Subject: Self-driving pallet carrier for our plants

Hello,

We supply handling equipment to assembly plants. Our customers still move Euro pallets between stands and lines with hand trucks, and want an autonomous mobile robot that fetches and delivers them unaided. We expect to take 400 a year.

It must carry 500 kg. The load's centre may be 1.1 m above the floor and 130 mm off the middle in any direction. Pallets are to EN 13698-1: 1200 x 800 mm, with openings 227.5 mm wide and 100 mm high on 372.5 mm centres. They wait on stands with legs 1000 mm apart. Ledges 12 mm thick, with their tops 350 mm above the floor, hold the two outer bottom boards only. The robot drives in lengthwise underneath. Some loads are shelf carriers instead, located by eight 17 mm holes: pairs 70 mm apart, 1010 mm between pairs, in two lines 372 mm apart.

The floors are dry indoor concrete with 5% ramps and 20 mm gaps. We need 2.0 m/s, and a full load stopped within 3 m on a down ramp. Please keep the length under 1500 mm and the empty mass under 350 kg, because it shares a goods lift with its load.

People walk around it, so it must see them on every side and meet ISO 3691-4. An emergency stop must be in reach from either side. Protection is IP21.

A charge should last seven hours of mixed work. Our docks charge 48 V batteries at 35 A through three sprung shoes at 56 mm pitch, the middle one a pilot. They press up under the front of the vehicle, against contacts 34 mm above the floor.

Battery, fuses and power switchgear must be changeable with a load on top.

Regards,
Plant Logistics Purchasing

---

**Getting under the pallet**

The stand fixes the heights. The ledges' undersides are at 350 − 12 = 338 mm, and the pallet's lifting boards at 350 + 100 = 450 mm. I put the deck at 322 mm, with 1 mm grip pads. That leaves 15 mm under the ledges.

A single platform between the ledges would bear only on the centre bottom board, which is 372.5 − 227.5 = 145 mm wide. A load 130 mm off centre would tip off it. Two beams enter the openings instead, on 372 mm centres. Each is 160 mm wide, which leaves 34 mm a side. Their tops are at 409 mm lowered and 469 mm raised, so a pallet rises 19 mm off the ledges.

Outside the stand the beams come down. The pallet then rests on nine pads under its nine blocks, with its boards 14 mm above the beams. Eight 16 mm pins locate the shelf carriers, and are unscrewed for plain pallets.

**Grip that grows with the load**

With a mass budget of 276 kg, the loaded robot weighs 776 kg, or 7.6 kN.

| Choice | Option | At the brief's limits | Verdict |
|---|---|---|---|
| Wheels | Six on a rigid frame | A drive wheel can hang over a dip | No |
| | Sprung drive wheels | 1.34 kN on each takes 2.7 kN, the whole empty weight | No |
| | Drive wheel and front castor on a rocking arm | 1.34 kN loaded, 0.48 kN empty | Chosen |
| Lift | Upright screws | 83 mm under the cap, less 60 mm stroke, leaves 23 mm for nut, bearing and drive | No |
| | Scissor, 200 mm arms folded to 45 mm | 4.29 kN / tan 13° = 18.6 kN | No |
| | Bell cranks pushed along the beam | 7.8 kN | Chosen |

Each arm pivots 240 mm ahead of its drive wheel and 260 mm behind its castor. The pivot carries 3.81 × 500/740 = 2.57 kN, and the wheel 2.57 × 260/500 = 1.34 kN. Three degrees of rock move the wheel 12.6 mm. Rubber buffers end the travel, and jaws in the front bulkhead back them up.

**Driving and stopping**

A 5% ramp takes 381 N, and rolling about 114 N at 1.5%. On 200 mm wheels that is 25 N m each. A 2.2 N m motor through a 20:1 planetary gearbox gives 40 N m rated and 81 N m peak; the gearbox bears 120 N m. At 2.0 m/s the motor turns at 3820 of its 4000 rpm. Two 6007 bearings carry each wheel, so the gearbox shaft transmits torque only.

The 3 N m motor brakes give 60 N m at each wheel, or 1200 N together. Down a ramp that leaves (1200 − 381)/776 = 1.06 m/s², and 1.9 m from full speed. The rear castors would lift at about 2.0 m/s² with the load 130 mm forward; the brakes reach 1.55 m/s² on the level. The motors at their peak could reach 2.1 m/s², so before release their controller must be set to limit each to 3 N m when it brakes, no more than its brake gives.

**Lifting inside the beam**

A load 130 mm to one side puts 250 + 500 × 130/372 = 425 kg on one beam. With the cap's 120 N that is 4.29 kN. The actuator pushes on a 41.5 mm lever and the rollers lift on 75 mm, so it needs 4.29 × 75/41.5 = 7.8 kN before friction. It gives 10 kN. After bush friction I expect 4.5 kN at the beam, a thin margin at the start of the lift. The force grows as the crank turns. At 10 mm/s the lift takes 4 s.

Tie bars pull the front crank. The cap only rests on the rollers, so it comes down by its own weight and, when empty, can be lifted off a caught hand. Two posts guide it. Under a pallet it bears up to 425 kg, so the safety controller must halt the lift while the scanners see anyone within reach. Scanner fields for this, which leave out the stand's legs, must be set before release, and checked for anyone within reach whom a leg hides. They need the legs' width and their places along the stand, which the brief doesn't give.

**A frame directly under the beams**

Two 6 mm walls stand on the beams' centre lines, under 80 x 12 mm rails. The worst wall carries 425 + 138 = 563 kg, or 5.5 kN. The rollers bring the payload in 355 mm ahead of the middle and 380 mm behind it, near the wall's supports. The 66 mm strip between motor arch and cable window then sees 3.78 kN × 240 mm − 2.2 kN × 355 mm = 126 N m. Over 4356 mm³ that is 29 MPa, and shear adds about 21 MPa, against a yield of 235 MPa.

The 35 mm pivot shaft sees 3.8 kN at 93 mm from its boss, because the drive wheel stands 50 mm outside the arm: 84 MPa, where normalised C45 yields at about 305 MPa.

**One slot all round for two scanners**

Two 275° safety scanners at opposite corners see all round, if nothing blocks them. A slot from 172 to 218 mm therefore runs round the whole body, through hatches and corner covers. Depth cameras look ahead, and proximity sensors look down beside the bumpers. Each corner has a stop button, wired in two channels.

**Power, docking and leads**

The bought 47.7 V, 34.2 Ah battery holds 1.63 kWh. Three copper contacts stand 34 mm above the floor, behind an insulating ramp. The isolator cuts both battery and charger.

Leads are tied to bars in the frame and cross its walls through windows, most of them edged with rubber. Leads to the bogies leave from the fixed pivot shaft, where the arms move least.

**Pieces and how they are made**

| Pieces | Material | Process | What it asks of the shape |
|---|---|---|---|
| Walls, bulkheads, floor | S235 | Laser; floor folded | Slots that locate plates for welding |
| Rails, lugs, shelf arms | S235 bar | Sawn, drilled, tapped | Plain sections |
| Bogie arms, front castor pads | S355 | Laser, welded | Drive seat bored after welding |
| Pivot shaft | C45 | Turned, ground | One diameter throughout |
| Deck | 6061-T6, 10 mm | Laser, router | Countersinks above, threads below |
| Hatches | 5052-H32 | Laser, folded | Scan slot as four bends |
| Corner covers and skirts | ABS | Injection-moulded | 3 mm walls, 1° draft |
| Corner bumpers; edge rails | PP; PVC | Moulded; extruded | Constant section on the straights |
| Beam housings, caps | S235, 4 mm | Laser, folded | Open channels |
| Beam noses | A356 | Gravity die-cast | Draft, thick tongue for threads |
| Drive pins | 42CrMo4 | Turned, hardened, ground | Plain journal |

At 400 robots a year, laser-cut and folded parts need no dies. The corners are rounded and carry many openings, so they justify moulds; I have not costed these.

Motors, gearboxes, brakes, encoders, castors, wheels, actuators, battery, controllers and sensors are bought.

**Building and servicing it**

Weld and coat the frame, then fit bogies, switchgear, trays and battery. Sensors and corner covers follow, then the deck, the beams and last the rear and side hatches. The battery draws out to the rear, and the power fuses sit behind the rear hatch, the 24 V fuses behind the left one. The switchgear comes out through the right side hatch. Corner covers slide out under the bumpers. None of this disturbs deck or load.

**Check against the brief**

| Target | Verdict |
|---|---|
| 500 kg, 130 mm off centre | To be tested: 4.5 kN expected after friction, against 4.29 kN; any less calls for a stronger actuator |
| Stand and pallet | Met: 910 mm between 1000 mm legs, 15 mm under the ledges, 19 mm lift-off |
| Shelf carriers | To be tested: 0.5 mm a side round each pin, of which the play on its screw can take 0.3 mm; the beams' bolts allow another 0.75 mm, so beams and pins must be set to a gauge |
| 2.0 m/s, 5% ramp | Met at 48 V: 25 of 40 N m, 3820 of 4000 rpm; open below about 46 V, where full speed must be worked out from the motor's curve, and a faster winding chosen if it falls short |
| 20 mm gap | Met: a 100 mm castor wheel dips 1 mm |
| Stop within 3 m | 1.9 m plus 0.6 m for a 0.3 s reaction; to be tested |
| Length under 1500 mm | Met: 1350 mm |
| Mass under 350 kg | Met, but over the 276 kg budget: the pieces add up nearer 300 kg, so weigh the first one; the ramp stop then takes 2.0 m, not 1.9 m |
| Seven hours | To be tested: allows 233 W on average, of which controls take over 100 W; rolling fully loaded at 2.0 m/s takes 228 W before losses, so the buyer's share of driving must settle the battery's size |
| Dock | Met: pitch 56 mm, height 34 mm; the battery's maker must confirm 35 A |
| Stops in reach | Met: one at each corner |
| Changes under load | Met: the battery's top, at 154 mm, passes the 163 mm gate; hatches below the deck give access to the rest |
| IP21 | To be tested |
| ISO 3691-4 | Missed until the scanners' fields are set, for driving and for the lift; then to be tested |

The weak spots are grip and lift margin. With the load to one side, the lighter drive wheel bears about 0.96 kN, and its brake asks a grip of 0.62. It may slide, which lengthens the stop. Braking in reverse also takes weight off both drive wheels. Before release, the scanners' fields must therefore be set to cover the longest stop measured down a 5% ramp, forwards and in reverse, with the load off to either side or end. If that passes 3 m, the robot must take ramps more slowly, which costs time and which the buyer must first allow. The model does not yet include these scanner fields, nor those for the lift.

design.py (build123d, millimetres) builds the pieces and their assembly, and ends with product, the parts list, where each made piece names the folder of its shop programs. Its other words: bodies: what moves as one, the first standing still; joins: how the copies of a body hold; joints: a tree, each at 0 in the pose drawn; stops: copies that meet at the end of a range; loops: pins that close a linkage; couples: gears, screws, belts and cables; followers: pushed along until they touch; rolls: how it runs on the floor; order: each copy with the way it comes from, and how far; show: about six seconds of the product at work; along: threaded on before the wire is fixed; carries: the load of its use; yearly: how many are made in a year; spec: the ratings, loads, sizes and flows of such a product; drives: what moves each axis; tools: tool points with their payload; harnesses: wires and cables with their ends, holds and runs, cut to length. Part 1 of 5:

FILE: design.py
"""Autonomous pallet carrier for 500 kg with a twin-beam Euro pallet lift. The front is -y, the robot's left is +x."""
import math
from functools import cache

from build123d import *


# ---- Heights above the floor
CLEARANCE = 40
LEDGE_Z, CEILING_Z = 172, 218  # the scan slot lies between them
COVER_TOP = 285  # covers and hatches slide out under the bumpers
DECK_Z = 322
DECK_T = 10
FRAME_TOP = DECK_Z - DECK_T

# ---- Deck
CORNER_X, CORNER_Y, CORNER_R = 377, 597, 55  # centre and radius of an ear; corner pieces are built about this centre
WAIST_X, WAIST_Y = 402, 625  # the deck's edge between the ears
END_HALF, SIDE_HALF = 222, 388  # half lengths of these edges; the ears step out from them at 45 degrees
PAD_W, PAD_L, PAD_R, PAD_T = 90, 135, 8, 1
PAD_PITCH_X, PAD_PITCH_Y = 351, 535  # under the nine blocks of a Euro pallet, EN 13698-1
CENTRE_SCREW_Y = 160
EAR_SCREWS = [(-13, -96), (-26, -70)]
RAIL_SCREW_Y = (-330, 60, 330)  # under the beams

# ---- Bumpers and edge rails, outward from the deck's edge and down from its top
BUMPER_W, BUMPER_H, BUMPER_FALL, BUMPER_R = 23, 36, 9, 9
EDGE_W, EDGE_H, EDGE_R = 26, 35, 16
TRIM_WALL, TRIM_FLANGE, TRIM_SCREW_IN = 3, 18, 10
RIB_T, RIB_H = 1.6, 32  # a rib closes the gap above the covers to an air slit
TRIM_GAP, CHEEK_T, CHEEK_SHORT, EDGE_SHORT = 0.4, 3.2, 1.5, 5.3
BUMPER_SCREWS_END, BUMPER_SCREWS_SIDE = (-125, -20), (-20, -95, -170)
END_RAIL_SCREWS, SIDE_RAIL_SCREWS = (-170, 0, 170), (-330, -110, 110, 330)

# ---- Corner covers and hatches
DRAFT = 1
COVER_WALL = 3
SEAM = 2
SKIRT_R, COVER_R = 48, 53  # at the ledge and at the slot's ceiling
HATCH_X, HATCH_Y = 400, 623
SLOT_X, SLOT_Y = 380, 564  # the back of the scan slot
SLOT_CORNER = ((277, SLOT_Y + 2), (SLOT_X + 2, 436))  # it crosses each corner behind the scanner
COVER_FLANGE, COVER_RETURN = 32, 14  # the return wall backs the stop button
PEG_PLAY = 0.3  # a corner cover slides under the heads of two shoulder screws
HATCH_T, HATCH_RETURN = 2, 18
HORN_Y, HORN_H = 616, 35  # an end hatch rests with its ledge on two horns of the frame
HATCH_PIN_Z, HATCH_SLOT = 191, (10, 7.6)  # a side hatch hangs on two shoulder screws, under the scan plane
LIGHT_W, LIGHT_H, LIGHT_R = 32, 60, 5
LIGHT_D, LIGHT_SCREW_PITCH, LIGHT_SOCKET_Z = 20, 18, 44
END_LIGHT_U = -103
SIDE_LIGHT_V = -125
STOP_Z, STOP_HOLE = 256, 22.3
PANEL_OUT, PANEL_W, PANEL_T, PANEL_SILL, PANEL_FOOT = 24, 90, 2, 226, 26  # the button panel lies across the rear left corner
BUTTON_Z, BUTTON_PITCH, BUTTON_D = 254, 22, 16
KNOB_D, KNOB_H = 26, 8
STRIP_Z, STRIP_H, STRIP_T, END_STRIP_L, SIDE_STRIP_L, STRIP_LEAD_IN = 188, 24, 5, 350, 670, 30
STRIP_WINDOW, STRIP_WINDOW_PITCH = (104, 12), 110  # the rear strip shines through its hatch
SCANNER_AT, SCANNER_R, SCANNER_BACK, HOOD_R = (-5, -5), 50, 60, 46
SCANNER_H, SCANNER_GAP = 78, 3  # its body, and the room above and below it for levelling
SCANNER_LUG, SCANNER_LUG_X, SCANNER_LUG_Y = (16, 8, 68), 63, -50  # its size, its middle and its outer face
SCANNER_PLATE, SCANNER_PLATE_T, SCANNER_PLATE_Z, SCANNER_PLATE_PITCH = (20, 50, 48), 2, 260, 24  # its legs and height, and its screws in the lug
SCANNER_SCREW_Y, SCANNER_THREAD = (-36, -8), 8  # the pivot and the clamp screw in each flank
ROLL_SLOT, PITCH_SLOT = (11, 6), (8, 6)
COVER_DRAW = 210  # so far out along the diagonal, an upper corner cover is clear of its bumper
AERIAL_AT, AERIAL_BASE, AERIAL_D, AERIAL_L, AERIAL_SCREW_PITCH = (12, -70), (16, 36, 10), 12, 60, 26  # behind a plastic corner cover
SENSOR, SENSOR_AT, SENSOR_TILT = (8, 20, 12), (7, -14), 25  # its window: out from the cover's face, under the outrigger, and turned outward
SENSOR_SCREWS, SENSOR_NOTCH = [(-6.5, 8), (6.5, 8)], 18
SENSOR_BRACKET_T, SENSOR_FOOT, SENSOR_FOOT_HOLES = 2, (9, -44, -22), [(4, -39), (4, -27)]  # the foot's edge and its ends

# ---- Camera recess
RECESS_HALF, RECESS_SILL = 151, 74  # at the mouth
RECESS_BACK_HALF, RECESS_BACK_SILL, RECESS_DEPTH = 110, 95, 47
PROW = ((21, 2), (53, 19.4), (103, 70))  # half of its foot: across, and in from the hatch's face
CAMERA_YAW, CAMERA_LEAN = 28.5, 15
CAMERA_L, CAMERA_W, CAMERA_D, CAMERA_X, CAMERA_Z = 90, 25, 25, 30.5, 126
CAMERA_SCREW_PITCH, CAMERA_SOCKET = 45, 9
SURROUND_WALL, SURROUND_FLANGE, SURROUND_RISE = 2.5, 16, 4  # it goes over its studs and is pushed up into the ledge
SURROUND_STUDS = [(side * (RECESS_HALF + 9), z) for side in (-1, 1) for z in (90, 150)]
STUD_L, STUD_FLANGE, STUD_FLANGE_T = 10, 5.5, 1  # ISO 13918 PT M4
BRACKET_T, BRACKET_WING, BRACKET_TOP, BRACKET_FOOT = 2, 75, 160, (40, 24)

# ---- Lift beams
BEAM_X = 186  # in the middle of a Euro pallet's openings, EN 13698-1
BEAM_W, BEAM_TOP, CAP_H, CAP_HALF = 160, 409, 79, 540
NOSE_L, NOSE_W, NOSE_FALL, NOSE_R = 60, 98, 10, 4
BEAM_T = 4
PIN_D, PIN_H, PIN_PITCH, PIN_Y = 16, 33, 70, 505  # the pins locate a load carrier; they are unscrewed for plain pallets
PIN_COUNTERBORE, PIN_SEAT = 11, PIN_H - 7
NOSE_SCREW_PITCH, NOSE_SCREW_Y, POST_Y = 40, 528, 478
LIFT = 60
NOSE_WALL, TONGUE_W, TONGUE_L, TONGUE_T = 5, 92, 44, 10
HOUSING_W, HOUSING_H, HOUSING_HALF = 140, 80, 535
HOUSING_TIP, HOUSING_TIP_W, HOUSING_END_H, HOUSING_END_T = 590, 84, 64, 2
LIFT_BOLT_X, LIFT_BOLT_Y = 16, (-512, -210, 512)
LIFT_SOCKET_X, LIFT_SOCKET_Y, LIFT_SOCKET_D, LIFT_SOCKET_H, LIFT_SOCKET_DEEP = 18, -280, 20, 16, 11  # between the tie bars
CRANK_Y, CRANK_Z, LIFT_ARM, DRIVE_ARM = (-430, 305), 385, 75, 45
CRANK_SWING = math.degrees(math.asin(LIFT / LIFT_ARM))
DRIVE_EYE = (-DRIVE_ARM * math.sin(math.radians(CRANK_SWING / 2)), -DRIVE_ARM * math.cos(math.radians(CRANK_SWING / 2)))
ROD_TRAVEL = round(-2 * DRIVE_EYE[0], 1)
CRANK_T, CRANK_GAP, HUB_D, HUB_L, EYE_R = 10, 42, 26, 129, 12.5
CRANK_PIN_D, DRIVE_PIN_D, ANCHOR_PIN_D = 16, 14, 20
DRIVE_BUSH_D, ROD_BUSH_L = 16, 15  # rod eye, crank plates and tie bars all run on the drive pin in composite bushes
ROLLER_D, ROLLER_W, ROLLER_BORE, ROLLER_X, ROLLER_AXLE_D = 32, 15, 12, 46, 16
TIE_T, TIE_H, TIE_X = 8, 18, 31.4
TRACK_W, TRACK_L, TRACK_T = 124, 50, 4
SADDLE_W, SADDLE_DEEP, SADDLE_X, SADDLE_GAP = 32, 6, 52, 0.7  # the linkage lies in saddles until its pins are in
ANCHOR_LUG_T, ANCHOR_LUG_R, ANCHOR_LUG_FOOT, ANCHOR_EYE_R = 8, 20, 75, 17
POST_D, POST_PLAY, POST_FLANGE_D = 20, 0.5, 34
POST_WELD_LAND = 5.5  # a nose's tongue leaves this free for the 4 mm fillet round a post's flange
STOP_FLATS, STOP_STEM_D, STOP_STEM_L, STOP_SOCKET_L = 27, 12, 35, 40
BRIDGE_Z, BRIDGE_T, BRIDGE_OUT, BRIDGE_IN, BRIDGE_BELLY = 386, 12, 17, 11, 28  # its edges from the post
ANCHOR_Z, ACTUATOR_L, ACTUATOR_D, ACTUATOR_TUBE_D, ROD_D = 372, 400, 60, 32, 22  # pin to pin when lowered
ACTUATOR_TILT = math.degrees(math.asin((ANCHOR_Z - CRANK_Z - DRIVE_EYE[1]) / ACTUATOR_L))
ANCHOR_Y = CRANK_Y[1] + DRIVE_EYE[0] - ACTUATOR_L * math.cos(math.radians(ACTUATOR_TILT))

# ---- Welded frame
WALL_T, PLATE_T, SLOT_PLAY = 6, 4, 0.2
WALL_IN, WALL_OUT = BEAM_X - WALL_T / 2, BEAM_X + WALL_T / 2
WALL_HALF = SLOT_Y - HATCH_T
BULKHEAD_Y, BULKHEAD_T = 374, 6  # its inner face
LAP_Z = 174  # walls and bulkheads are halved together at this height
RAIL_W, RAIL_T, RAIL_HALF, CROSS_W = 80, 12, 600, 30
RAIL_GAP = 0.5  # on each side of a rail in a bulkhead's notch; the cross members space the rails
RAIL_Z, OUTRIGGER_Z, FLOOR_Z = FRAME_TOP - RAIL_T, FRAME_TOP - WALL_T, CLEARANCE + PLATE_T
WINDOW_Z, WINDOW_TOP, WINDOW_R = 222, 286, 12  # cable windows
WALL_WINDOWS = ((-525, -400), (-350, -75), (-55, 125), (145, 350), (400, 525))
BULKHEAD_WINDOWS = ((82, 138, 272), (318, 368, 290))  # across, and top
EDGING_T, EDGING_LIP = 1.5, 4  # rubber strip on the windows that cables cross
GATE_HALF, GATE_TOP, SUPPLY_WINDOW = 120, 163, (-130, 130, 178, 220)  # the battery and its leads pass the rear bulkhead
ARCH_HALF, ARCH_Z, FLOOR_HALF = 62, 156, 604  # inside the motor arch
LUG, LUG_L, LUG_HATCH, LUG_STAY, LUG_PIN, LUG_COVER = 30, 90, -36, -25, -15, (12, 32)  # section, length, holes from its middle
LUG_TOP = CEILING_Z - COVER_WALL
GUARD_W, GUARD_GAP, GUARD_EDGE, STAY_D = 25, 2, 12, 20  # guards behind the skirts and hatches
GUARD_SCREWS = [(141, 588), (171, 588)]
ARM_W, ARM_T, ARM_END, ARM_Y = 40, 12, 320, (-345, -75, 280)  # shelf arms; the first two carry a bogie's buffers
TRAY_Z, TRAY_T, TRAY_IN, TRAY_OUT, TRAY_HALF, TRAY_NOTCH, TRAY_SCREW_X = 215, 5, 196, 372, 362, 275, 312
WHEEL_GAP, WHEEL_CUT_HALF = 7, 45  # a tray is cut away beside and above its drive wheel
WHEEL_COVER, WHEEL_COVER_SCREWS = (62, 120, 2), (36, 106)
LANES = {"Control tray": {"feedback": -340, "control": -318, "drives": -14, "converter": 332},
         "Drive tray": {"lifts": -280, "lift supply": -258, "motors": -32, "drives": -10, "motor supply": 245}}  # where cables cross a tray
LANE_X, TIE_HOLE_D, TIE_HOLE_PITCH = 280, 6, 22
SHELF_Y, SHELF_W, SHELF_OUT, SHELF_TOP = 225, 230, 376, 210  # the switchgear shelf lies behind the right side hatch
SHELF_WINDOW, SHELF_BAR_X, SHELF_BAR_L = (126, 324, 56, 160), -130, 334  # its leads pass the wall, and are tied clear of the battery
BAR_D, BAR_X, BAR_Y, BAR_REACH, MIDDLE_BAR_Y = 8, 110, 455, 250, (-290, -14)  # bars that the harnesses are tied to
SIDE_BAR_X, SIDE_BAR_Z = 350, 299
CROSS_BAR_Z = WINDOW_Z + BAR_D / 2
LONG_BAR_Z = CROSS_BAR_Z + BAR_D

# ---- Bogies, castors and drives
WHEEL_D, WHEEL_W, TRACK = 200, 50, 700
AXLE_Z = WHEEL_D / 2
PIVOT_Y, PIVOT_D, BOGIE_ROCK = -240, 35, 3
BOGIE_X, BOGIE_T, BOGIE_BACK = 300, 20, 82  # its back above the pivot
TUBE_D, TUBE_L, BOSS_D, BOSS_L = 55, 130, 55, 62
BUFFER_D, BUFFER_H = 30, 15
JAW_LOW, JAW_HIGH, JAW_W = 92, 191, 30  # the front bulkhead stops an arm at 3.5 degrees, when a rising wheel has squeezed its buffer by 4
CASTOR_Y, CASTOR_D, CASTOR_H, CASTOR_TRAIL, CASTOR_WHEEL_W = 500, 100, 128, 35, 30
CASTOR_PLATE, CASTOR_HOLES = (135, 110, 8), (105, 80)  # standard castor plate
CASTOR_PAD_W, CASTOR_PAD_T, CASTOR_PAD_OUT, CASTOR_PAD_IN = 140, 12, 60, 100
SPIGOT_D, FLANGE_D, FLANGE_T, FLANGE_PCD = 72, 118, 10, 100
BEARING_BORE, BEARING_D, BEARING_W, BEARING_AT = 35, 62, 14, (-2, 24)  # 6007, out from the arm's outer face
SEAL_BORE, SEAL_W, SEAL_AT = 45, 8, 39
WEB_AT, WEB_T, RIM_D, RIM_T, PILOT_D, RING_T, WHEEL_PCD = 57, 8, 176, 7, 34, 4, 56
WHEEL_AT = TRACK / 2 - BOGIE_X - BOGIE_T / 2
OUTPUT_D, KEY_W, KEY_L = 20, 6, 28  # DIN 6885 key
RATIO, GEARBOX_L, MOTOR_SQUARE, MOTOR_D, MOTOR_L, MOTOR_PCD = 20, 88, 80, 76, 105, 90
BRAKE_L, BRAKE_PCD, BRAKE_HOLE, BRAKE_FLANGE_T, BRAKE_DISC_T, BRAKE_GAP = 37, 66, 4.3, 5, 5.5, 0.15
DUST_RING_T, DUST_RING_LAP = 1, 2
ENCODER_D, ENCODER_L, ENCODER_PCD = 40, 20, 50

FOOT_T, FOOT_OUT = 4, 8  # their fixing feet
UNIT_X = 298  # the sockets' face on the side trays; it looks at the hatch
MOTOR_CONTROLLER, MOTOR_CONTROLLER_Y = (170, 100, 42), 130
LIFT_CONTROLLER, LIFT_CONTROLLER_Y = (120, 90, 42), -160
SAFETY_CONTROLLER, SAFETY_CONTROLLER_Y = (240, 100, 60), -170
CONVERTER, CONVERTER_Y = (100, 100, 32), 255
COMPUTER, COMPUTER_X = (170, 110, 55), -70
ROUTER, ROUTER_X = (105, 95, 44), 105
FRONT_UNIT_TOP = 165
BATTERY, BATTERY_Y = (204, 390, 110), 275  # 13 cells in series, 1.63 kWh
GUIDE_H, GUIDE_PLAY, GUIDE_STOP, GUIDE_FLARE = 30, 0.5, 35, (26, 85)  # the battery's guides
CONTACTOR_D, CONTACTOR_H, CONTACTOR_X, CONTACTOR_Y, CONTACTOR_FEET, CONTACTOR_STUDS = 46, 50, -336, (308, 250, 142), 60, 22
COIL_SOCKETS = {"Contactor": (15, 0), "Precharge unit": (0, -12)}  # on top, beside the studs
MINUS_BAR, MINUS_BAR_AT, MINUS_WAYS = (160, 22, 18), (-209, SHELF_Y), (-65, -39, -13, 13, 39, 65)
PRECHARGE, PRECHARGE_AT, PRECHARGE_STUDS = (50, 36, 50), (CONTACTOR_X, 196), [(11, 0), (-11, 0)]
CHOPPER, CHOPPER_AT, CHOPPER_STUDS = (160, 70, 40), (-259, SHELF_Y), [(-36, 0), (-64, 0)]
SERVICE_Y, SERVICE_Z, SERVICE_TOP, SERVICE_T, SERVICE_GAP = 556, 166, 286, 3, 3  # the service panel; its gap to each wall
SERVICE_LUG, SERVICE_SCREW_Z = (20, 10, 86), (210, 276)
SERVICE_ROW_Z, CHARGE_SOCKET_X, FUSE_BLOCK_X, ISOLATOR_X, MAIN_FUSE_X, RELEASE_X = 250, -138, -67, 26, 96, 143
FUSE_WAYS, FUSE_PITCH, FUSE_H, FUSE_DEEP, FUSE_CAP_D, FUSE_CAP_L = 3, 22, 44, 33, 18, 23
DOCK_Y, DOCK_BLOCK, CONTACT, CONTACT_X, CONTACT_SCREWS = -500, (210, 60, 12), (40, 40, 10), (56, 0, -56), 22  # plus, pilot, minus
SLEEVE_D, SLEEVE_FLANGE, SLEEVE_FLANGE_T = 10, 18, 3
CONTACT_GAP, RAMP_L, RAMP_SLOPE, RAMP_W, RAMP_SCREW_X = 5, 30, 30, 240, 110  # the ramp's screws stand outside the tracks of the dock's shoes
SPEAKER_AT, SPEAKER_W, SPEAKER_HOLES = (-138, -500), 60, 74
BOARD_T, BOARD_R, STANDOFF_H = 1.6, 3, 8
POWER_BOARD, POWER_BOARD_Y = (176, 100), 95
POWER_BOARD_HOLES = [(x, y) for x in (-83, 0, 83) for y in (-13, 45)]
POWER_SOCKETS = {"J2": (-80, 2), "J3": (-70.5, 2), "J4": (-58, 4), "J5": (-45.5, 4), "J6": (-33, 4), "J7": (-20.5, 4), "J8": (-8, 4), "J9": (8, 4), "J10": (20.5, 4),
                 "J12": (36, 6), "J11": (57.5, 10)}  # Micro-Fit 3.0: place of pin 1, and ways
ROW_Y, INLET_X = -41, 71
CORNER_BOARD, CORNER_BOARD_AT = (90, 56), (262, 258)
CORNER_BOARD_HOLES = [(x, y) for x in (-40, 40) for y in (-23, 23)]

# ---- Sockets of the bought units: plug, place along the face, height above the base
SOCKETS = {
    "Motor controller": {"supply": ("SB50", -62, 20), "left": ("Powerpole 3", -22, 14), "right": ("Powerpole 3", 10, 14), "left hall": ("Micro-Fit 2x3", 35, 14),
                         "right hall": ("Micro-Fit 2x3", 53, 14), "control": ("Micro-Fit 2x5", 72, 28)},
    "Lift controller": {"control": ("Micro-Fit 2x4", -49, 28), "left": ("Micro-Fit 2x5", -26, 14), "right": ("Micro-Fit 2x5", -1, 14), "supply": ("SB50", 36, 24)},
    "Safety controller": {"brakes": ("pluggable 3.81 4", -105, 20), "left encoder": ("pluggable 3.81 6", -77, 20), "right encoder": ("pluggable 3.81 6", -45, 20),
                          "switches": ("pluggable 3.81 10", -5, 20), "contactors": ("pluggable 3.81 8", 39, 20), "relays": ("pluggable 3.81 8", 80, 20),
                          "supply": ("pluggable 3.81 2", 109, 20), "stop 4": ("pluggable 3.81 4", -105, 46), "stop 3": ("pluggable 3.81 4", -82, 46),
                          "dock": ("pluggable 3.81 2", -62, 46), "lan": ("RJ45", -43, 46), "front scanner": ("pluggable 3.81 6", -17, 46),
                          "rear scanner": ("pluggable 3.81 6", 15, 46), "stop 1": ("pluggable 3.81 4", 41, 46), "stop 2": ("pluggable 3.81 4", 63, 46),
                          "enable": ("pluggable 3.81 10", 96, 46)},
    "Converter": {"in": ("pluggable 5.08 2", 25, 16), "out": ("pluggable 5.08 2", -25, 16)},
    "Computer": {"speaker": ("JST XH 2", 74, 38), "camera 1": ("USB-A", -70, 40), "camera 2": ("USB-A", -30, 40), "supply": ("Micro-Fit 2x2", 0, 16),
                 "lan": ("RJ45", -62, 16)},
    "Router": {"front scanner": ("RJ45", -40, 16), "safety": ("RJ45", -20, 16), "rear scanner": ("RJ45", 0, 16), "computer": ("RJ45", 38, 16),
               "supply": ("Micro-Fit 2x1", 19, 16), "rear aerial": ("SMA", 10, 35), "front aerial": ("SMA", 30, 35)},
}
PLUG_SIZES = {"SB50": (36, 16), "Powerpole 3": (24, 8), "RJ45": (14, 13), "USB-A": (16, 8), "SMA": (8, 8), "JST XH 2": (8, 6), "Micro-Fit 2x1": (4, 7),
              "Micro-Fit 2x2": (7, 7), "Micro-Fit 2x3": (10, 7), "Micro-Fit 2x4": (13, 7), "Micro-Fit 2x5": (16, 7), "pluggable 5.08 2": (11, 15),
              "pluggable 3.81 2": (9, 11), "pluggable 3.81 4": (16, 11), "pluggable 3.81 6": (24, 11), "pluggable 3.81 8": (32, 11), "pluggable 3.81 10": (39, 11)}
SOCKET_RISE, FOUR_WAY = 2, "Micro-Fit 2x2"  # coils and stop buttons take this plug
LUG_T = 1.2  # a ring terminal under its nut

# ---- Standard parts
PITCH = {3: 0.5, 4: 0.7, 5: 0.8, 6: 1, 8: 1.25, 10: 1.5, 12: 1.75, 20: 1.5}  # M20 is the fine thread of EN 60423
CLEAR = {3: 3.4, 4: 4.5, 5: 5.5, 6: 6.6, 8: 9, 10: 11, 12: 13.5}
CAP_HEAD = {3: (5.5, 2.5), 4: (7, 3), 5: (8.5, 4), 6: (10, 5), 8: (13, 6), 10: (16, 8), 12: (18, 10)}  # ISO 4762: head, key
BUTTON_HEAD = {3: (5.7, 2), 4: (7.6, 2.5), 5: (9.5, 3), 6: (10.5, 4)}  # ISO 7380: head, key
FLUSH_HEAD = 2.24  # ISO 10642: head over thread
SHOULDER = {3: (4, 10, 7, 7, 3), 4: (5, 6, 8, 9, 4)}  # shoulder screws by thread: shoulder, its length, thread length, head, its height
NUT = {3: (5.5, 2.4), 4: (7, 3.2), 5: (8, 4.7), 6: (10, 5.2)}  # ISO 4032: across flats, height
LOCK_NUT = {3: 4, 5: 6.2, 6: 7}  # ISO 10511: height over the insert
WASHER = {5: (10, 5.3, 1), 12: (24, 13, 2.5)}  # ISO 7089: outside, bore, thickness
SPRING_WASHER, WAVE_WASHER = (11, 5.3, 1.2), (20, 10.5, 0.5)  # DIN 6796 M5 and DIN 137 M10, drawn pressed flat
WAVE_ROOM = 0.7
FLANGE_NUT = (10, 0.8, 4.6)  # M4: flange, its edge, height
CIRCLIP = {12: (11.5, 1), 14: (13.4, 1), 16: (15.2, 1), 20: (19, 1.2), 35: (33, 1.5)}  # DIN 471: groove, thickness
CIRCLIP_LUG = {12: (3.3, 1.8, 1.7), 14: (3.5, 2.1, 1.7), 16: (3.7, 2.2, 1.7), 20: (4, 2.6, 2), 35: (5.6, 3.9, 2.5)}  # lug, back, plier hole
BUSH = {16: (18, 17, 24), 20: (23, 11.5, 30), 35: (39, 26, 47)}  # flanged composite bushes: seat, length, flange
RUNNING = 0.05  # taken off a shaft that runs or slips in its bore
END_PLAY = 0.3
LEAD_IN = 0.5
PIN_LEAD_IN = 1

BASE = (Align.CENTER, Align.CENTER, Align.MIN)
TOP = (Align.CENTER, Align.CENTER, Align.MAX)
SIDES = (1, -1)  # left, right


# ======== Sketches and features that many pieces share

def tan(degrees):
    return math.tan(math.radians(degrees))


def polar(radius, degrees):
    return (radius * math.cos(math.radians(degrees)), radius * math.sin(math.radians(degrees)))


def ring_of(pcd, count, start=0):
    return [polar(pcd / 2, start + 360 * k / count) for k in range(count)]


def grid_of(width, length, x=0, y=0):
    return [(x + i * width / 2, y + j * length / 2) for i in (-1, 1) for j in (-1, 1)]


def both_sides(half):
    """A closed outline from its half on +x."""
    return [*half, *[(-p[0], *p[1:]) for p in reversed(half)]]


def outline(points):
    """A face through corners (x, y) or (x, y, radius)."""
    flat = [p[:2] for p in points]
    area = sum(a[0] * b[1] - a[1] * b[0] for a, b in zip(flat, flat[1:] + flat[:1]))
    with BuildSketch(mode=Mode.PRIVATE) as sketch:
        Polygon(*(flat if area > 0 else flat[::-1]), align=None)
        for x, y, radius in (p for p in points if len(p) > 2 and p[2]):
            fillet(sketch.vertices().sort_by_distance((x, y, 0))[0], radius)
    return sketch.sketch


def window(x0, x1, y0, y1, radius):
    return outline([(x0, y0, radius), (x1, y0, radius), (x1, y1, radius), (x0, y1, radius)])


def shifted(points, by, closed=True):
    """A line of corners moved to its left, with its radii kept concentric."""
    moved = []
    for k, p in enumerate(points):
        here = Vector(p[:2])
        before = (here - Vector(points[k - 1][:2])).normalized()
        after = (Vector(points[(k + 1) % len(points)][:2]) - here).normalized()
        if not closed:
            before, after = (after if k == 0 else before), (before if k == len(points) - 1 else after)
        spot = here + Vector(0, 0, 1).cross(before + after) * (by / (1 + before.dot(after)))
        moved.append((spot.X, spot.Y, *[max(r - math.copysign(1, before.cross(after).Z) * by, 0) for r in p[2:]]))
    return moved


def folded(line, thickness):
    """The section of a bent sheet that lies left of a line of corners; the inner radius is one thickness."""
    turns = [(Vector(b) - Vector(a)).cross(Vector(c) - Vector(b)).Z for a, b, c in zip(line, line[1:], line[2:])]
    face = [line[0], *[(*p, 2 * thickness if turn > 0 else thickness) for p, turn in zip(line[1:], turns)], line[-1]]
    return outline(face + shifted(face, thickness, closed=False)[::-1])


def drafted(points, z0, z1, inset0, inset1):
    """A solid between two heights over an anticlockwise outline, drawn in by so much at each."""
    with BuildPart(mode=Mode.PRIVATE) as solid:
        loft([Pos(0, 0, z) * outline(shifted(points, by)) for z, by in ((z0, inset0), (z1, inset1))], ruled=True)
    return solid.part


def turn(profile, mode=Mode.ADD):
    """Revolves corners (radius, z) about Z."""
    revolve(Plane.XZ * outline(profile), Axis.Z, mode=mode)


def sleeve(outer, inner, z0, z1, edge=0):
    """The profile of a tube or rod with its ends chamfered."""
    r, b = outer / 2, inner / 2
    if not edge:
        return [(b, z0), (r, z0), (r, z1), (b, z1)]
    bore = [(b + edge, z1), (b, z1 - edge), (b, z0 + edge), (b + edge, z0)] if inner else [(0, z1), (0, z0)]
    return [(r - edge, z0), (r, z0 + edge), (r, z1 - edge), (r - edge, z1), *bore]


def holes(places, d, depth=None, on=Plane.XY):
    with Locations(on), Locations(*places):
        Hole(d / 2, depth)


def countersunk(places, thread, on):
    with Locations(on), Locations(*places):
        CounterSinkHole(CLEAR[thread] / 2, FLUSH_HEAD * thread / 2, counter_sink_angle=90)


def blind_tapped(places, thread, depth, on):
    """Threads of that depth into a face, with the tap drill's run-out and point."""
    core, drilled = (thread - PITCH[thread]) / 2, depth + 1.6 * PITCH[thread]
    with Locations(on), Locations(*places):
        Cylinder(thread / 2, depth, align=TOP, mode=Mode.SUBTRACT)
        Cylinder(core, drilled, align=TOP, mode=Mode.SUBTRACT)
        with Locations((0, 0, -drilled)):
            Cone(0, core, core * tan(31), align=TOP, mode=Mode.SUBTRACT)


def block(x0, x1, y0, y1, z0, z1, mode=Mode.ADD):
    with Locations(((x0 + x1) / 2, (y0 + y1) / 2, (z0 + z1) / 2)):
        Box(abs(x1 - x0), abs(y1 - y0), abs(z1 - z0), mode=mode)


def rods(places, d, z0, z1, on=Plane.XY, mode=Mode.ADD):
    with Locations(on.offset(min(z0, z1))), Locations(*places):
        Cylinder(d / 2, abs(z1 - z0), align=BASE, mode=mode)


def level(z):
    return Plane.XY.offset(z)


def facing(origin, z_dir, x_dir):
    return Plane(origin, x_dir, z_dir).location


def under(piece, *screws, copy=0):
    """Where the screws of that name stand on a piece, in its own x and y."""
    back = AT[piece][copy].inverse()
    return [((back * place).position.X, (back * place).position.Y) for places in screws for place in (AT[places] if isinstance(places, str) else places)]


MIDDLE = [(0, 0)]
FLIP = Rot(180, 0, 0)


# ======== Deck, bumpers and covers

END_STEP = END_HALF + CORNER_Y + CORNER_R - WAIST_Y - CORNER_X  # where an ear's straight edges end, from its centre
SIDE_STEP = SIDE_HALF + CORNER_X + CORNER_R - WAIST_X - CORNER_Y
SEAM_U, SEAM_V = END_HALF + SEAM - CORNER_X, SIDE_HALF + SEAM - CORNER_Y
LIGHT_PLACES = [Pos(END_LIGHT_U, COVER_R), Pos(COVER_R, SIDE_LIGHT_V) * Rot(0, 0, -90)]  # each looks along its +y
END_LUG = (WALL_IN + LUG_L / 2, WALL_HALF - LUG / 2)
SIDE_LUG = (SLOT_X - HATCH_T - LUG / 2, SIDE_HALF)
COVER_SCREWS = [(END_LUG[0] + t - CORNER_X, END_LUG[1] - CORNER_Y) for t in LUG_COVER]  # reached from an end hatch
COVER_PEGS = [(SIDE_LUG[0] - CORNER_X, SIDE_LUG[1] + t - CORNER_Y) for t in LUG_COVER]
FACET = CORNER_X + COVER_R - HATCH_X
STOP_PLACE = facing((COVER_R - FACET / 2, SEAM_V + FACET / 2, 0), (1, -1, 0), (1, 1, 0)) * Rot(DRAFT, 0, 0) * Pos(0, STOP_Z - CEILING_Z)
PANEL_PLACE = Rot(0, 0, -45) * Pos(0, PANEL_OUT, COVER_WALL)
PANEL_SCREWS = [(side * BUTTON_PITCH, 9 - PANEL_FOOT) for side in SIDES]


def make_deck():
    quarter = [(WAIST_X, SIDE_HALF), (CORNER_X + CORNER_R, CORNER_Y + SIDE_STEP), (CORNER_X + CORNER_R, CORNER_Y + CORNER_R, CORNER_R),
               (CORNER_X + END_STEP, CORNER_Y + CORNER_R), (END_HALF, WAIST_Y)]
    with BuildPart() as deck:
        extrude(outline(both_sides([(x, -y, *r) for x, y, *r in reversed(quarter)] + quarter)), DECK_T)
        countersunk(under("Deck", "Deck screw"), 6, level(DECK_T))
        holes(under("Deck", "Lift bolt"), CLEAR[12])
        holes(under("Deck", "Lift socket"), LIFT_SOCKET_D + 10)
        blind_tapped([(x, -y) for x, y in under("Deck", "Trim screw")], 4, 6.5, Plane(FLIP))
    return deck.part


def make_grip_pad():
    with BuildPart() as pad:
        with BuildSketch():
            RectangleRounded(PAD_W, PAD_L, PAD_R)
        extrude(amount=PAD_T)
    return pad.part


def round_the_ear(section, past):
    """A section led round an ear and cut off along its two steps, so much past them."""
    face = Plane.XZ * Pos(CORNER_R, 0) * outline(section)
    with BuildPart(mode=Mode.PRIVATE) as run:
        revolve(face, Axis.Z, 90)
        extrude(face, 2 * TRIM_FLANGE - SIDE_STEP, dir=(0, -1, 0))
        extrude(Rot(0, 0, 90) * face, 2 * TRIM_FLANGE - END_STEP, dir=(-1, 0, 0))
        for step, way in (((END_STEP, CORNER_R), -45), ((CORNER_R, SIDE_STEP), 135)):
            split(bisect_by=Plane((*step, -BUMPER_H), z_dir=(*polar(1, way), -tan(DRAFT))).offset(-past * math.cos(math.radians(DRAFT))))
    return run.part


@cache
def bumper_body():
    """Its two end walls run on along the deck's steps, where the edge rails butt against them."""
    section = [(-TRIM_FLANGE - 1, -BUMPER_H), (BUMPER_W, -BUMPER_H), (BUMPER_W - 0.6, -BUMPER_FALL, BUMPER_R), (TRIM_GAP + 0.2, 0, 2), (TRIM_GAP, -DECK_T), (-TRIM_FLANGE, -DECK_T)]
    with BuildPart(mode=Mode.PRIVATE) as body:
        add(round_the_ear(section, CHEEK_T))
        for step, rise, way in (((END_STEP, CORNER_R), CORNER_Y + CORNER_R - WAIST_Y, 135), ((CORNER_R, SIDE_STEP), CORNER_X + CORNER_R - WAIST_X, -45)):
            length = rise * math.sqrt(2) - CHEEK_SHORT
            cheek = [tuple(Vector(step) + Vector(polar(along, 225)) + Vector(polar(out, way)))[:2] for along, out in ((-5, 0), (length, 0), (length - 3, CHEEK_T), (-2, CHEEK_T))]
            add(drafted(cheek if way < 0 else cheek[::-1], -BUMPER_H, -1, 0, (BUMPER_H - 1) * tan(DRAFT)))
    return body.part


def trim_rib(taper=0):
    tip = TRIM_GAP + TRIM_WALL - taper
    return [(tip, -RIB_H), (tip - RIB_T, -RIB_H), (tip - RIB_T - taper, -DECK_T - TRIM_WALL)]


@cache
def make_corner_bumper():
    room = [(-TRIM_FLANGE - 5, -BUMPER_H - 1), (BUMPER_W - TRIM_WALL, -BUMPER_H - 1), (BUMPER_W - TRIM_WALL - 0.6, -BUMPER_FALL - 2, BUMPER_R - TRIM_WALL),
            (TRIM_GAP + TRIM_WALL + 0.2, -4.3, 1), *trim_rib(0.4), (-TRIM_FLANGE - 5, -DECK_T - TRIM_WALL)]
    with BuildPart() as bumper:
        add(bumper_body())
        add(round_the_ear(room, -0.1), mode=Mode.SUBTRACT)
        for place in LIGHT_PLACES:  # the proximity sensors reach through the rib
            gap = both_sides([(SENSOR_NOTCH / 2 + 1, -BUMPER_H), (SENSOR_NOTCH / 2, OUTRIGGER_Z + 1 - DECK_Z)])
            extrude(place * (Plane.XZ * outline(gap)), -10, mode=Mode.SUBTRACT)
        holes(BUMPER_SCREWS, CLEAR[4])
    return bumper.part


BUMPER_SCREWS = [(u, CORNER_R - TRIM_SCREW_IN) for u in BUMPER_SCREWS_END] + [(CORNER_R - TRIM_SCREW_IN, v) for v in BUMPER_SCREWS_SIDE]


def other_hand(piece):
    with BuildPart(mode=Mode.PRIVATE) as mirrored:
        mirror(piece, about=Plane.YZ)
    return mirrored.part


def make_scanner_bumper():
    return other_hand(make_corner_bumper())


def edge_section():
    """The extruded edge rail: a bull nose, a rib, and a flange under the deck."""
    face = [(EDGE_W, -EDGE_H), (EDGE_W, -1, EDGE_R), (TRIM_GAP, -1, 1), (TRIM_GAP, -DECK_T), (-TRIM_FLANGE, -DECK_T)]
    inside = shifted(face, TRIM_WALL, closed=False)
    return outline(face + [*inside[:3], *trim_rib(), inside[4]][::-1])


def edge_rail(half, screws):
    with BuildPart() as rail:
        extrude(Plane.YZ * edge_section(), half + EDGE_W + 1, both=True)
        for side in SIDES:
            split(bisect_by=Plane((side * (half - EDGE_SHORT), 0, 0), z_dir=(-side, 1, 0)))
        holes([(x, -TRIM_SCREW_IN) for x in screws], CLEAR[4])
    return rail.part


def make_end_rail():
    return edge_rail(END_HALF, END_RAIL_SCREWS)


def make_side_rail():
    return edge_rail(SIDE_HALF, SIDE_RAIL_SCREWS)


def corner_plan(radius, past=0):
    """An ear of the body from seam to seam, with the facets that lead to the hatches; it may run on past the seams."""
    u, v = HATCH_X - CORNER_X, HATCH_Y - CORNER_Y
    return [(SEAM_U - past, SEAM_V - past), (u - past, SEAM_V - past), (radius, SEAM_V + radius - u, 5), (radius, radius, radius),
            (SEAM_U + radius - v, radius, 5), (SEAM_U - past, v - past)]


def slot_plan(past=0):
    (u0, v0), (u1, v1) = [(x - CORNER_X, y - CORNER_Y) for x, y in SLOT_CORNER]
    return [(SEAM_U - past, SEAM_V - past), (u1, SEAM_V - past), (u1, v1, 8), (u0, v0, 8), (SEAM_U - past, v0)]


@cache
def skirt_body(wall=0):
    """A lower corner cover as a solid, or the room in it; the ledge is z = 0."""
    low, high, past = CLEARANCE - LEDGE_Z - wall, CEILING_Z - LEDGE_Z - wall, 4 * wall
    with BuildPart(mode=Mode.PRIVATE) as body:
        add(drafted(corner_plan(SKIRT_R, past), low, -wall, wall + low * tan(DRAFT), wall - wall * tan(DRAFT)))
        add(drafted(slot_plan(past), -wall, high, wall, wall + high * tan(DRAFT)))
    return body.part


def behind_the_flange():
    return outline(shifted(slot_plan(2 * COVER_FLANGE), COVER_FLANGE))


@cache
def make_corner_skirt():
    with BuildPart() as skirt:
        add(skirt_body())
        add(skirt_body(COVER_WALL), mode=Mode.SUBTRACT)
        extrude(behind_the_flange(), CEILING_Z, mode=Mode.SUBTRACT)
        holes(COVER_SCREWS, CLEAR[4])
        holes(COVER_PEGS, CLEAR[5])
    return skirt.part


def make_scanner_skirt():
    return other_hand(make_corner_skirt())


@cache
def cover_body(wall=0):
    """An upper corner cover as a solid, or the room in it; the slot's ceiling is z = 0."""
    high, plan = COVER_TOP - CEILING_Z + wall, corner_plan(COVER_R, -1)
    if wall:
        (u, v), open_plan = plan[1], corner_plan(COVER_R, 4 * wall)
        plan = [open_plan[0], (u - COVER_RETURN, open_plan[0][1]), (u - COVER_RETURN, v), (u, v), *open_plan[2:]]
    return drafted(plan, wall, high, wall - wall * tan(DRAFT), wall - high * tan(DRAFT))


def notch(width, sill, radius):
    """An opening from a sill up through a cover's rim."""
    high = COVER_TOP - CEILING_Z + 1
    return Plane.XZ * outline(both_sides([(width / 2, sill, radius), (width / 2 + (high - sill) * tan(DRAFT), high)]))


@cache
def cover_moulding(kind):
    """An upper corner cover as it leaves the mould: "plain", "panel" or "scanner"."""
    with BuildPart(mode=Mode.PRIVATE) as cover:
        add(cover_body())
        add(cover_body(COVER_WALL), mode=Mode.SUBTRACT)
        extrude(behind_the_flange(), 2 * COVER_WALL, both=True, mode=Mode.SUBTRACT)
        holes(COVER_SCREWS, CLEAR[4])
        for width, z in ((CLEAR[5], 0), (SHOULDER[4][3] + 1.5, COVER_WALL - PEG_PLAY)):
            with BuildSketch(level(z)):
                for u, v in COVER_PEGS:
                    SlotCenterPoint((u - COVER_FLANGE, v - COVER_FLANGE), (u, v), width)
            extrude(amount=COVER_WALL, mode=Mode.SUBTRACT)
        for place in LIGHT_PLACES:
            extrude(place * notch(LIGHT_W + 0.6, COVER_WALL + 0.7, LIGHT_R), 2 * COVER_WALL, both=True, mode=Mode.SUBTRACT)
            holes(LIGHT_SCREWS, CLEAR[3], on=Plane(place))
        if kind == "panel":
            extrude(Rot(0, 0, -45) * notch(PANEL_W - 4, PANEL_SILL - CEILING_Z, LIGHT_R), -2 * COVER_R, mode=Mode.SUBTRACT)
            holes(PANEL_SCREWS, CLEAR[3], on=Plane(PANEL_PLACE))
        if kind == "scanner":
            with BuildSketch(Plane(Pos(*SCANNER_AT) * Rot(0, 0, 45) * Pos(-100, 0))):
                SlotCenterToCenter(200, 2 * HOOD_R + 4)
            extrude(amount=2 * COVER_WALL, both=True, mode=Mode.SUBTRACT)
    return cover.part


LIGHT_SCREWS = [(side * LIGHT_SCREW_PITCH / 2, 7 - LIGHT_D) for side in SIDES]


def corner_cover(kind):
    with BuildPart() as cover:
        add(cover_moulding(kind))
        holes(MIDDLE, STOP_HOLE, 2 * COVER_WALL, Plane(STOP_PLACE))
    return cover.part


def make_corner_cover():
    return corner_cover("plain")


def make_panel_cover():
    return corner_cover("panel")


def make_scanner_cover():
    return other_hand(corner_cover("scanner"))


BUTTONS = [((k - 1.5) * BUTTON_PITCH, BUTTON_Z - CEILING_Z - COVER_WALL) for k in range(4)]


def make_button_panel():
    with BuildPart() as panel:
        extrude(Plane.YZ * folded([(-PANEL_FOOT, 0), (0, 0), (0, COVER_TOP - CEILING_Z - COVER_WALL)], PANEL_T), PANEL_W / 2, both=True)
        holes(BUTTONS, BUTTON_D + 0.2, on=Plane.XZ)
        holes(PANEL_SCREWS, CLEAR[3])
    return panel.part


def hatch(half, depth, screw, strip=None):
    """A hatch with the scan slot folded into it; its face is y = 0 and looks along +y."""
    line = [(-HATCH_RETURN, CLEARANCE), (0, CLEARANCE), (0, LEDGE_Z), (-depth, LEDGE_Z), (-depth, CEILING_Z), (0, CEILING_Z), (0, COVER_TOP)]
    with BuildPart(mode=Mode.PRIVATE) as sheet:
        extrude(Plane.YZ * folded(line, HATCH_T), half, both=True)
        holes([(side * screw, LUG_TOP - LUG / 2) for side in SIDES], CLEAR[6], on=Plane.XZ)
        if strip:
            holes([(STRIP_LEAD_IN - strip / 2, STRIP_Z)], 13, on=Plane.XZ)  # for the light strip's socket
    return sheet.part


def end_hatch(strip=None):
    return hatch(END_HALF - 1, HATCH_Y - SLOT_Y, END_LUG[0] + LUG_HATCH, strip)


def make_side_hatch():
    top = HATCH_PIN_Z + (SHOULDER[3][0] + SLOT_PLAY) / 2
    with BuildPart() as sheet:
        add(hatch(SIDE_HALF - 1, HATCH_X - SLOT_X, SIDE_LUG[1] + LUG_HATCH, SIDE_STRIP_L))
        with BuildSketch(Plane.XZ):
            with Locations(*[(side * (SIDE_LUG[1] + LUG_PIN), top - HATCH_SLOT[0] / 2) for side in SIDES]):
                SlotOverall(*HATCH_SLOT, rotation=90)
        extrude(amount=HATCH_X, mode=Mode.SUBTRACT)
    return sheet.part


def make_rear_hatch():
    """The operator takes it right off, so it carries no lead."""
    with BuildPart() as sheet:
        add(end_hatch())
        with BuildSketch(Plane.XZ):
            with Locations((0, STRIP_Z)), GridLocations(STRIP_WINDOW_PITCH, 0, 3, 1):
                SlotOverall(*STRIP_WINDOW)
        extrude(amount=HATCH_Y, mode=Mode.SUBTRACT)
    return sheet.part


def make_front_hatch():
    back = (RECESS_BACK_HALF + SURROUND_WALL - 1, -RECESS_DEPTH - SURROUND_WALL - 0.5)
    with BuildPart() as sheet:
        add(end_hatch(END_STRIP_L))
        mouth = both_sides([(RECESS_HALF, 1), (RECESS_HALF, -2 * HATCH_T), back])
        extrude(Pos(0, 0, RECESS_SILL) * outline(mouth), LEDGE_Z + 1 - RECESS_SILL, mode=Mode.SUBTRACT)
    return sheet.part


@cache
def recess_room(wall=0):
    """The flared pocket on both sides of the cameras' prow, grown by a wall; the hatch's face is y = 0."""
    def frame(y):
        t = -y / RECESS_DEPTH
        half = RECESS_HALF - 1 + t * (RECESS_BACK_HALF - RECESS_HALF + 1) + 1.3 * wall
        sill = RECESS_SILL + t * (RECESS_BACK_SILL - RECESS_SILL) - 1.1 * wall
        return Pos(0, y, 0) * (Plane.XZ * window(-half, half, sill, CEILING_Z, 0))

    prow = both_sides([(x, -y) for x, y in reversed(PROW)])
    inset = wall / math.cos(math.radians(CAMERA_LEAN))
    low, high = -2 * SURROUND_WALL, LEDGE_Z + 5 - RECESS_SILL
    with BuildPart(mode=Mode.PRIVATE) as room:
        loft([frame(-HATCH_T - wall / 2 if wall else 0), frame(-RECESS_DEPTH - wall)], ruled=True)
        long_prow = [(2 * prow[0][0] - prow[1][0], 2 * prow[0][1] - prow[1][1]), *prow[1:-1], (2 * prow[-1][0] - prow[-2][0], 2 * prow[-1][1] - prow[-2][1])]
        add(drafted(long_prow, RECESS_SILL + low, RECESS_SILL + high, inset + low * tan(CAMERA_LEAN), inset + high * tan(CAMERA_LEAN)), mode=Mode.SUBTRACT)
        split(bisect_by=SURROUND_TOP.offset(0 if wall else 1), keep=Keep.BOTTOM)
    return room.part


SURROUND_TOP = Plane((0, 0, LEDGE_Z), (1, 0, 0), (0, tan(1), 1))


def camera_face(side):
    """The middle of a camera's window on the prow: z looks out, y runs up the camera."""
    foot = Pos(side * PROW[0][0], -PROW[0][1], RECESS_SILL) * Rot(0, 0, 180 - side * CAMERA_YAW) * Rot(90 - CAMERA_LEAN, 0, 0)
    raised = foot * Pos(0, (CAMERA_Z - RECESS_SILL) / math.cos(math.radians(CAMERA_LEAN)))
    return raised * Pos((raised.position.X - side * CAMERA_X) / math.cos(math.radians(CAMERA_YAW)), 0)


def make_camera_surround():
    edge = RECESS_HALF + SURROUND_FLANGE
    with BuildPart() as surround:
        flange = window(-edge, edge, RECESS_SILL - SURROUND_FLANGE, LEDGE_Z - 3 * HATCH_T, 4)
        extrude(Plane.XZ.offset(HATCH_T) * flange, SURROUND_WALL)
        add(recess_room(SURROUND_WALL))
        add(recess_room(), mode=Mode.SUBTRACT)
        for side in SIDES:
            with BuildSketch(Plane(camera_face(side)).offset(0.5)):
                SlotOverall(CAMERA_L - 8, CAMERA_W - 4, rotation=90)
            extrude(amount=2 * SURROUND_WALL, dir=(0, -1, 0), mode=Mode.SUBTRACT)
        with BuildSketch(Plane.XZ):
            with Locations(*[(x, z + SURROUND_RISE / 2) for x, z in SURROUND_STUDS]):
                SlotCenterToCenter(SURROUND_RISE, STUD_FLANGE + 0.7, rotation=90)
        extrude(amount=2 * HATCH_T + SURROUND_WALL, mode=Mode.SUBTRACT)
    return surround.part


def camera_seat(side):
    """The face of the bracket that a camera's back lies on."""
    return camera_face(side) * Pos(0, 0, -SURROUND_WALL - 0.5 - CAMERA_D)


def wing_root(side):
    """Where a wing of the camera bracket meets the frame's floor and the middle plane: x runs out along the wing, z up."""
    seat = Plane(camera_seat(side))
    down = seat.origin + seat.y_dir * ((FLOOR_Z - seat.origin.Z) / seat.y_dir.Z)
    return Plane(down - seat.x_dir * (down.X / seat.x_dir.X), seat.x_dir * -side, (0, 0, 1))


BRACKET_SCREW = (BRACKET_WING - BRACKET_FOOT[0] / 2, 8 - BRACKET_FOOT[1])

def make_camera_bracket():
    """Two wings bent back from a leaning ridge, each with a foot."""
    root, seat = wing_root(1), Plane(camera_seat(1))
    ridge = Plane(root.origin, (1, 0, 0), seat.z_dir.cross(Vector(-1, 0, 0)))
    wing = Plane(root.origin, root.x_dir, -seat.z_dir)
    tip = ridge.to_local_coords(root.origin + root.x_dir * 2 * BRACKET_WING)
    heel, knee, top = BRACKET_WING - BRACKET_FOOT[0], 12, (BRACKET_TOP - FLOOR_Z) / wing.y_dir.Z
    slant = wing.to_local_coords(root.origin + ridge.z_dir)
    across = (slant.Y * 6, -slant.X * 6)
    lower, upper = [(slant.X * h, slant.Y * h) for h in (knee, top)]
    blank = [(lower[0] - across[0], lower[1] - across[1]), (lower[0] + across[0], lower[1] + across[1]), (heel, knee), (BRACKET_WING, knee), (BRACKET_WING, 2 * knee),
             (heel + 13, 3 * knee, 10), (heel + 13, top, 5), (upper[0] + across[0], upper[1] + across[1]), (upper[0] - across[0], upper[1] - across[1])]
    with BuildPart() as bracket:
        extrude(ridge * folded([(tip.X, tip.Y), (0, 0), (-tip.X, tip.Y)], BRACKET_T), 2 * top, both=True)
        split(bisect_by=Plane.YZ)
        extrude(wing * outline(blank), 3 * BRACKET_T, both=True, mode=Mode.INTERSECT)
        foot = folded([(-BRACKET_FOOT[1], 0), (0, 0), polar(knee, 90 + CAMERA_LEAN)], BRACKET_T)
        extrude(root * (Plane.YZ.offset(heel) * foot), BRACKET_FOOT[0])
        holes([BRACKET_SCREW], CLEAR[4], 2 * BRACKET_T, root)
        holes([(0, side * CAMERA_SCREW_PITCH / 2) for side in SIDES], CLEAR[3], 2 * BRACKET_T, seat)
        extrude(seat * window(-8, 8, -CAMERA_SOCKET - 6, CAMERA_SOCKET + 6, 3), 2 * BRACKET_T, both=True, mode=Mode.SUBTRACT)
        mirror(about=Plane.YZ)
    return bracket.part


# ======== Lift

NOSE_HOLES = [(side * pitch / 2, y - CAP_HALF) for pitch, y in ((NOSE_SCREW_PITCH, NOSE_SCREW_Y), (PIN_PITCH, PIN_Y)) for side in SIDES]


def make_beam_cap():
    with BuildPart() as cap:
        extrude(Plane.XZ * folded(both_sides([(BEAM_W / 2, -CAP_H), (BEAM_W / 2, 0)]), BEAM_T), CAP_HALF, both=True)
        countersunk([(x, end * y) for end in SIDES for x, y in ((-NOSE_SCREW_PITCH / 2, NOSE_SCREW_Y), (NOSE_SCREW_PITCH / 2, NOSE_SCREW_Y), (0, POST_Y))], 6, Plane.XY)
        holes(grid_of(PIN_PITCH, 2 * PIN_Y), CLEAR[6])
    return cap.part


NOSE_SLOPE = Plane((0, 0, 0), (1, 0, 0), (0, NOSE_FALL, NOSE_L))
NOSE_BACK = Plane((0, 0.2, -CAP_H), (1, 0, 0), (0, 1, -tan(DRAFT)))


@cache
def nose_body(wall=0):
    """A beam's nose as a solid, or the room in it; the cap's end is y = 0 and its top z = 0."""
    flare = (BEAM_W - NOSE_W) / 2 / NOSE_L
    plan = both_sides([(BEAM_W / 2 + 1 + 20 * flare, -20), (NOSE_W / 2 + 1, NOSE_L, NOSE_R + NOSE_WALL)])
    with BuildPart(mode=Mode.PRIVATE) as body:
        extrude(Pos(0, 0, -CAP_H - wall) * outline(shifted(plan, wall)), CAP_H + 10, taper=1)
        split(bisect_by=NOSE_SLOPE.offset(-wall), keep=Keep.BOTTOM)
        if not wall:
            fillet(body.faces().sort_by(Axis.Z)[-1].edges().sort_by(Axis.Y)[1:], NOSE_R)
            split(bisect_by=NOSE_BACK)
    return body.part


def tongue_plan():
    return window(-TONGUE_W / 2, TONGUE_W / 2, -TONGUE_L, 6, 4)


@cache
def nose_casting():
    with BuildPart(mode=Mode.PRIVATE) as nose:
        add(nose_body())
        add(nose_body(NOSE_WALL), mode=Mode.SUBTRACT)
        seat = -BEAM_T - TONGUE_T
        with BuildPart():
            extrude(Plane.YZ * outline([(0, seat), (10, seat, 10), (30, -8), (0, -2)]), TONGUE_W, both=True)
            for side in SIDES:
                split(bisect_by=Plane((side * (TONGUE_W / 2 + 3), 0, seat), z_dir=(-side, 0, tan(10))))
            split(bisect_by=NOSE_BACK)
        extrude(Pos(0, 0, seat) * tongue_plan(), TONGUE_T, taper=2)
        with Locations((0, POST_Y - CAP_HALF, -BEAM_T)):
            Cone(POST_FLANGE_D / 2, POST_FLANGE_D / 2 + POST_WELD_LAND, POST_WELD_LAND, align=TOP, mode=Mode.SUBTRACT)
    return nose.part


def make_beam_nose():
    with BuildPart() as nose:
        add(nose_casting())
        holes(NOSE_HOLES, 6)
    return nose.part


def make_locating_pin():
    r, bore, head = PIN_D / 2, CLEAR[6] / 2, PIN_COUNTERBORE / 2
    with BuildPart() as pin:
        turn([(bore, 0), (r - LEAD_IN, 0), (r, LEAD_IN), (r, PIN_H - 1), (r - 1, PIN_H), (head, PIN_H), (head, PIN_SEAT), (bore, PIN_SEAT)])
    return pin.part


def make_roller_track():
    with BuildPart() as track:
        with BuildSketch():
            RectangleRounded(TRACK_W, TRACK_L, 3)
        extrude(amount=TRACK_T)
    return track.part


HOUSING_FLAT = HOUSING_W / 2 - 2 * BEAM_T


def make_beam_housing():
    tip = [(HOUSING_FLAT - 1, HOUSING_HALF), (HOUSING_FLAT - 1, HOUSING_HALF + 18), (HOUSING_TIP_W / 2 + 1, HOUSING_TIP + 1, 4)]
    with BuildPart() as housing:
        extrude(Plane.XZ * folded(both_sides([(-HOUSING_W / 2, HOUSING_H), (-HOUSING_W / 2, 0)]), BEAM_T), HOUSING_HALF, both=True)
        for angle in (0, 180):
            extrude(Rot(0, 0, angle) * outline(both_sides(tip)), BEAM_T)
        holes([(side * LIFT_BOLT_X, y) for side in SIDES for y in LIFT_BOLT_Y], CLEAR[12])
        with BuildSketch():  # these hold the post stops while their screws are tightened
            with GridLocations(0, 2 * POST_Y, 1, 2):
                RegularPolygon(STOP_FLATS / 2 + POST_PLAY, 6, major_radius=False)
        extrude(amount=BEAM_T, mode=Mode.SUBTRACT)
        holes([(side * LIFT_SOCKET_X, LIFT_SOCKET_Y) for side in SIDES], LIFT_SOCKET_D + 6)
        holes([(y, CRANK_Z - DECK_Z) for y in CRANK_Y], CRANK_PIN_D, on=Plane.YZ)
        holes([(ANCHOR_Y, ANCHOR_Z - DECK_Z)], ANCHOR_PIN_D, on=Plane.YZ)
    return housing.part


def make_housing_end():
    with BuildPart() as end:
        extrude(folded(both_sides([(HOUSING_FLAT + 2, 6), (HOUSING_TIP_W / 2 - 2, HOUSING_TIP - HOUSING_HALF - 2)]), HOUSING_END_T), HOUSING_END_H)
    return end.part


def make_guide_bridge():
    """It guides a post, and as the upper stop it bears the actuator's full force."""
    half = HOUSING_W / 2 - BEAM_T
    with BuildPart() as bridge:
        extrude(outline(both_sides([(14, -BRIDGE_BELLY, 10), (42, -BRIDGE_IN, 10), (half, -BRIDGE_IN), (half, BRIDGE_OUT)])), BRIDGE_T)
        holes(MIDDLE, BUSH[POST_D][0])
    return bridge.part


STOP_HEAD_T = BRIDGE_Z - LIFT - DECK_Z
POST_L = BEAM_TOP - BEAM_T - DECK_Z - STOP_HEAD_T
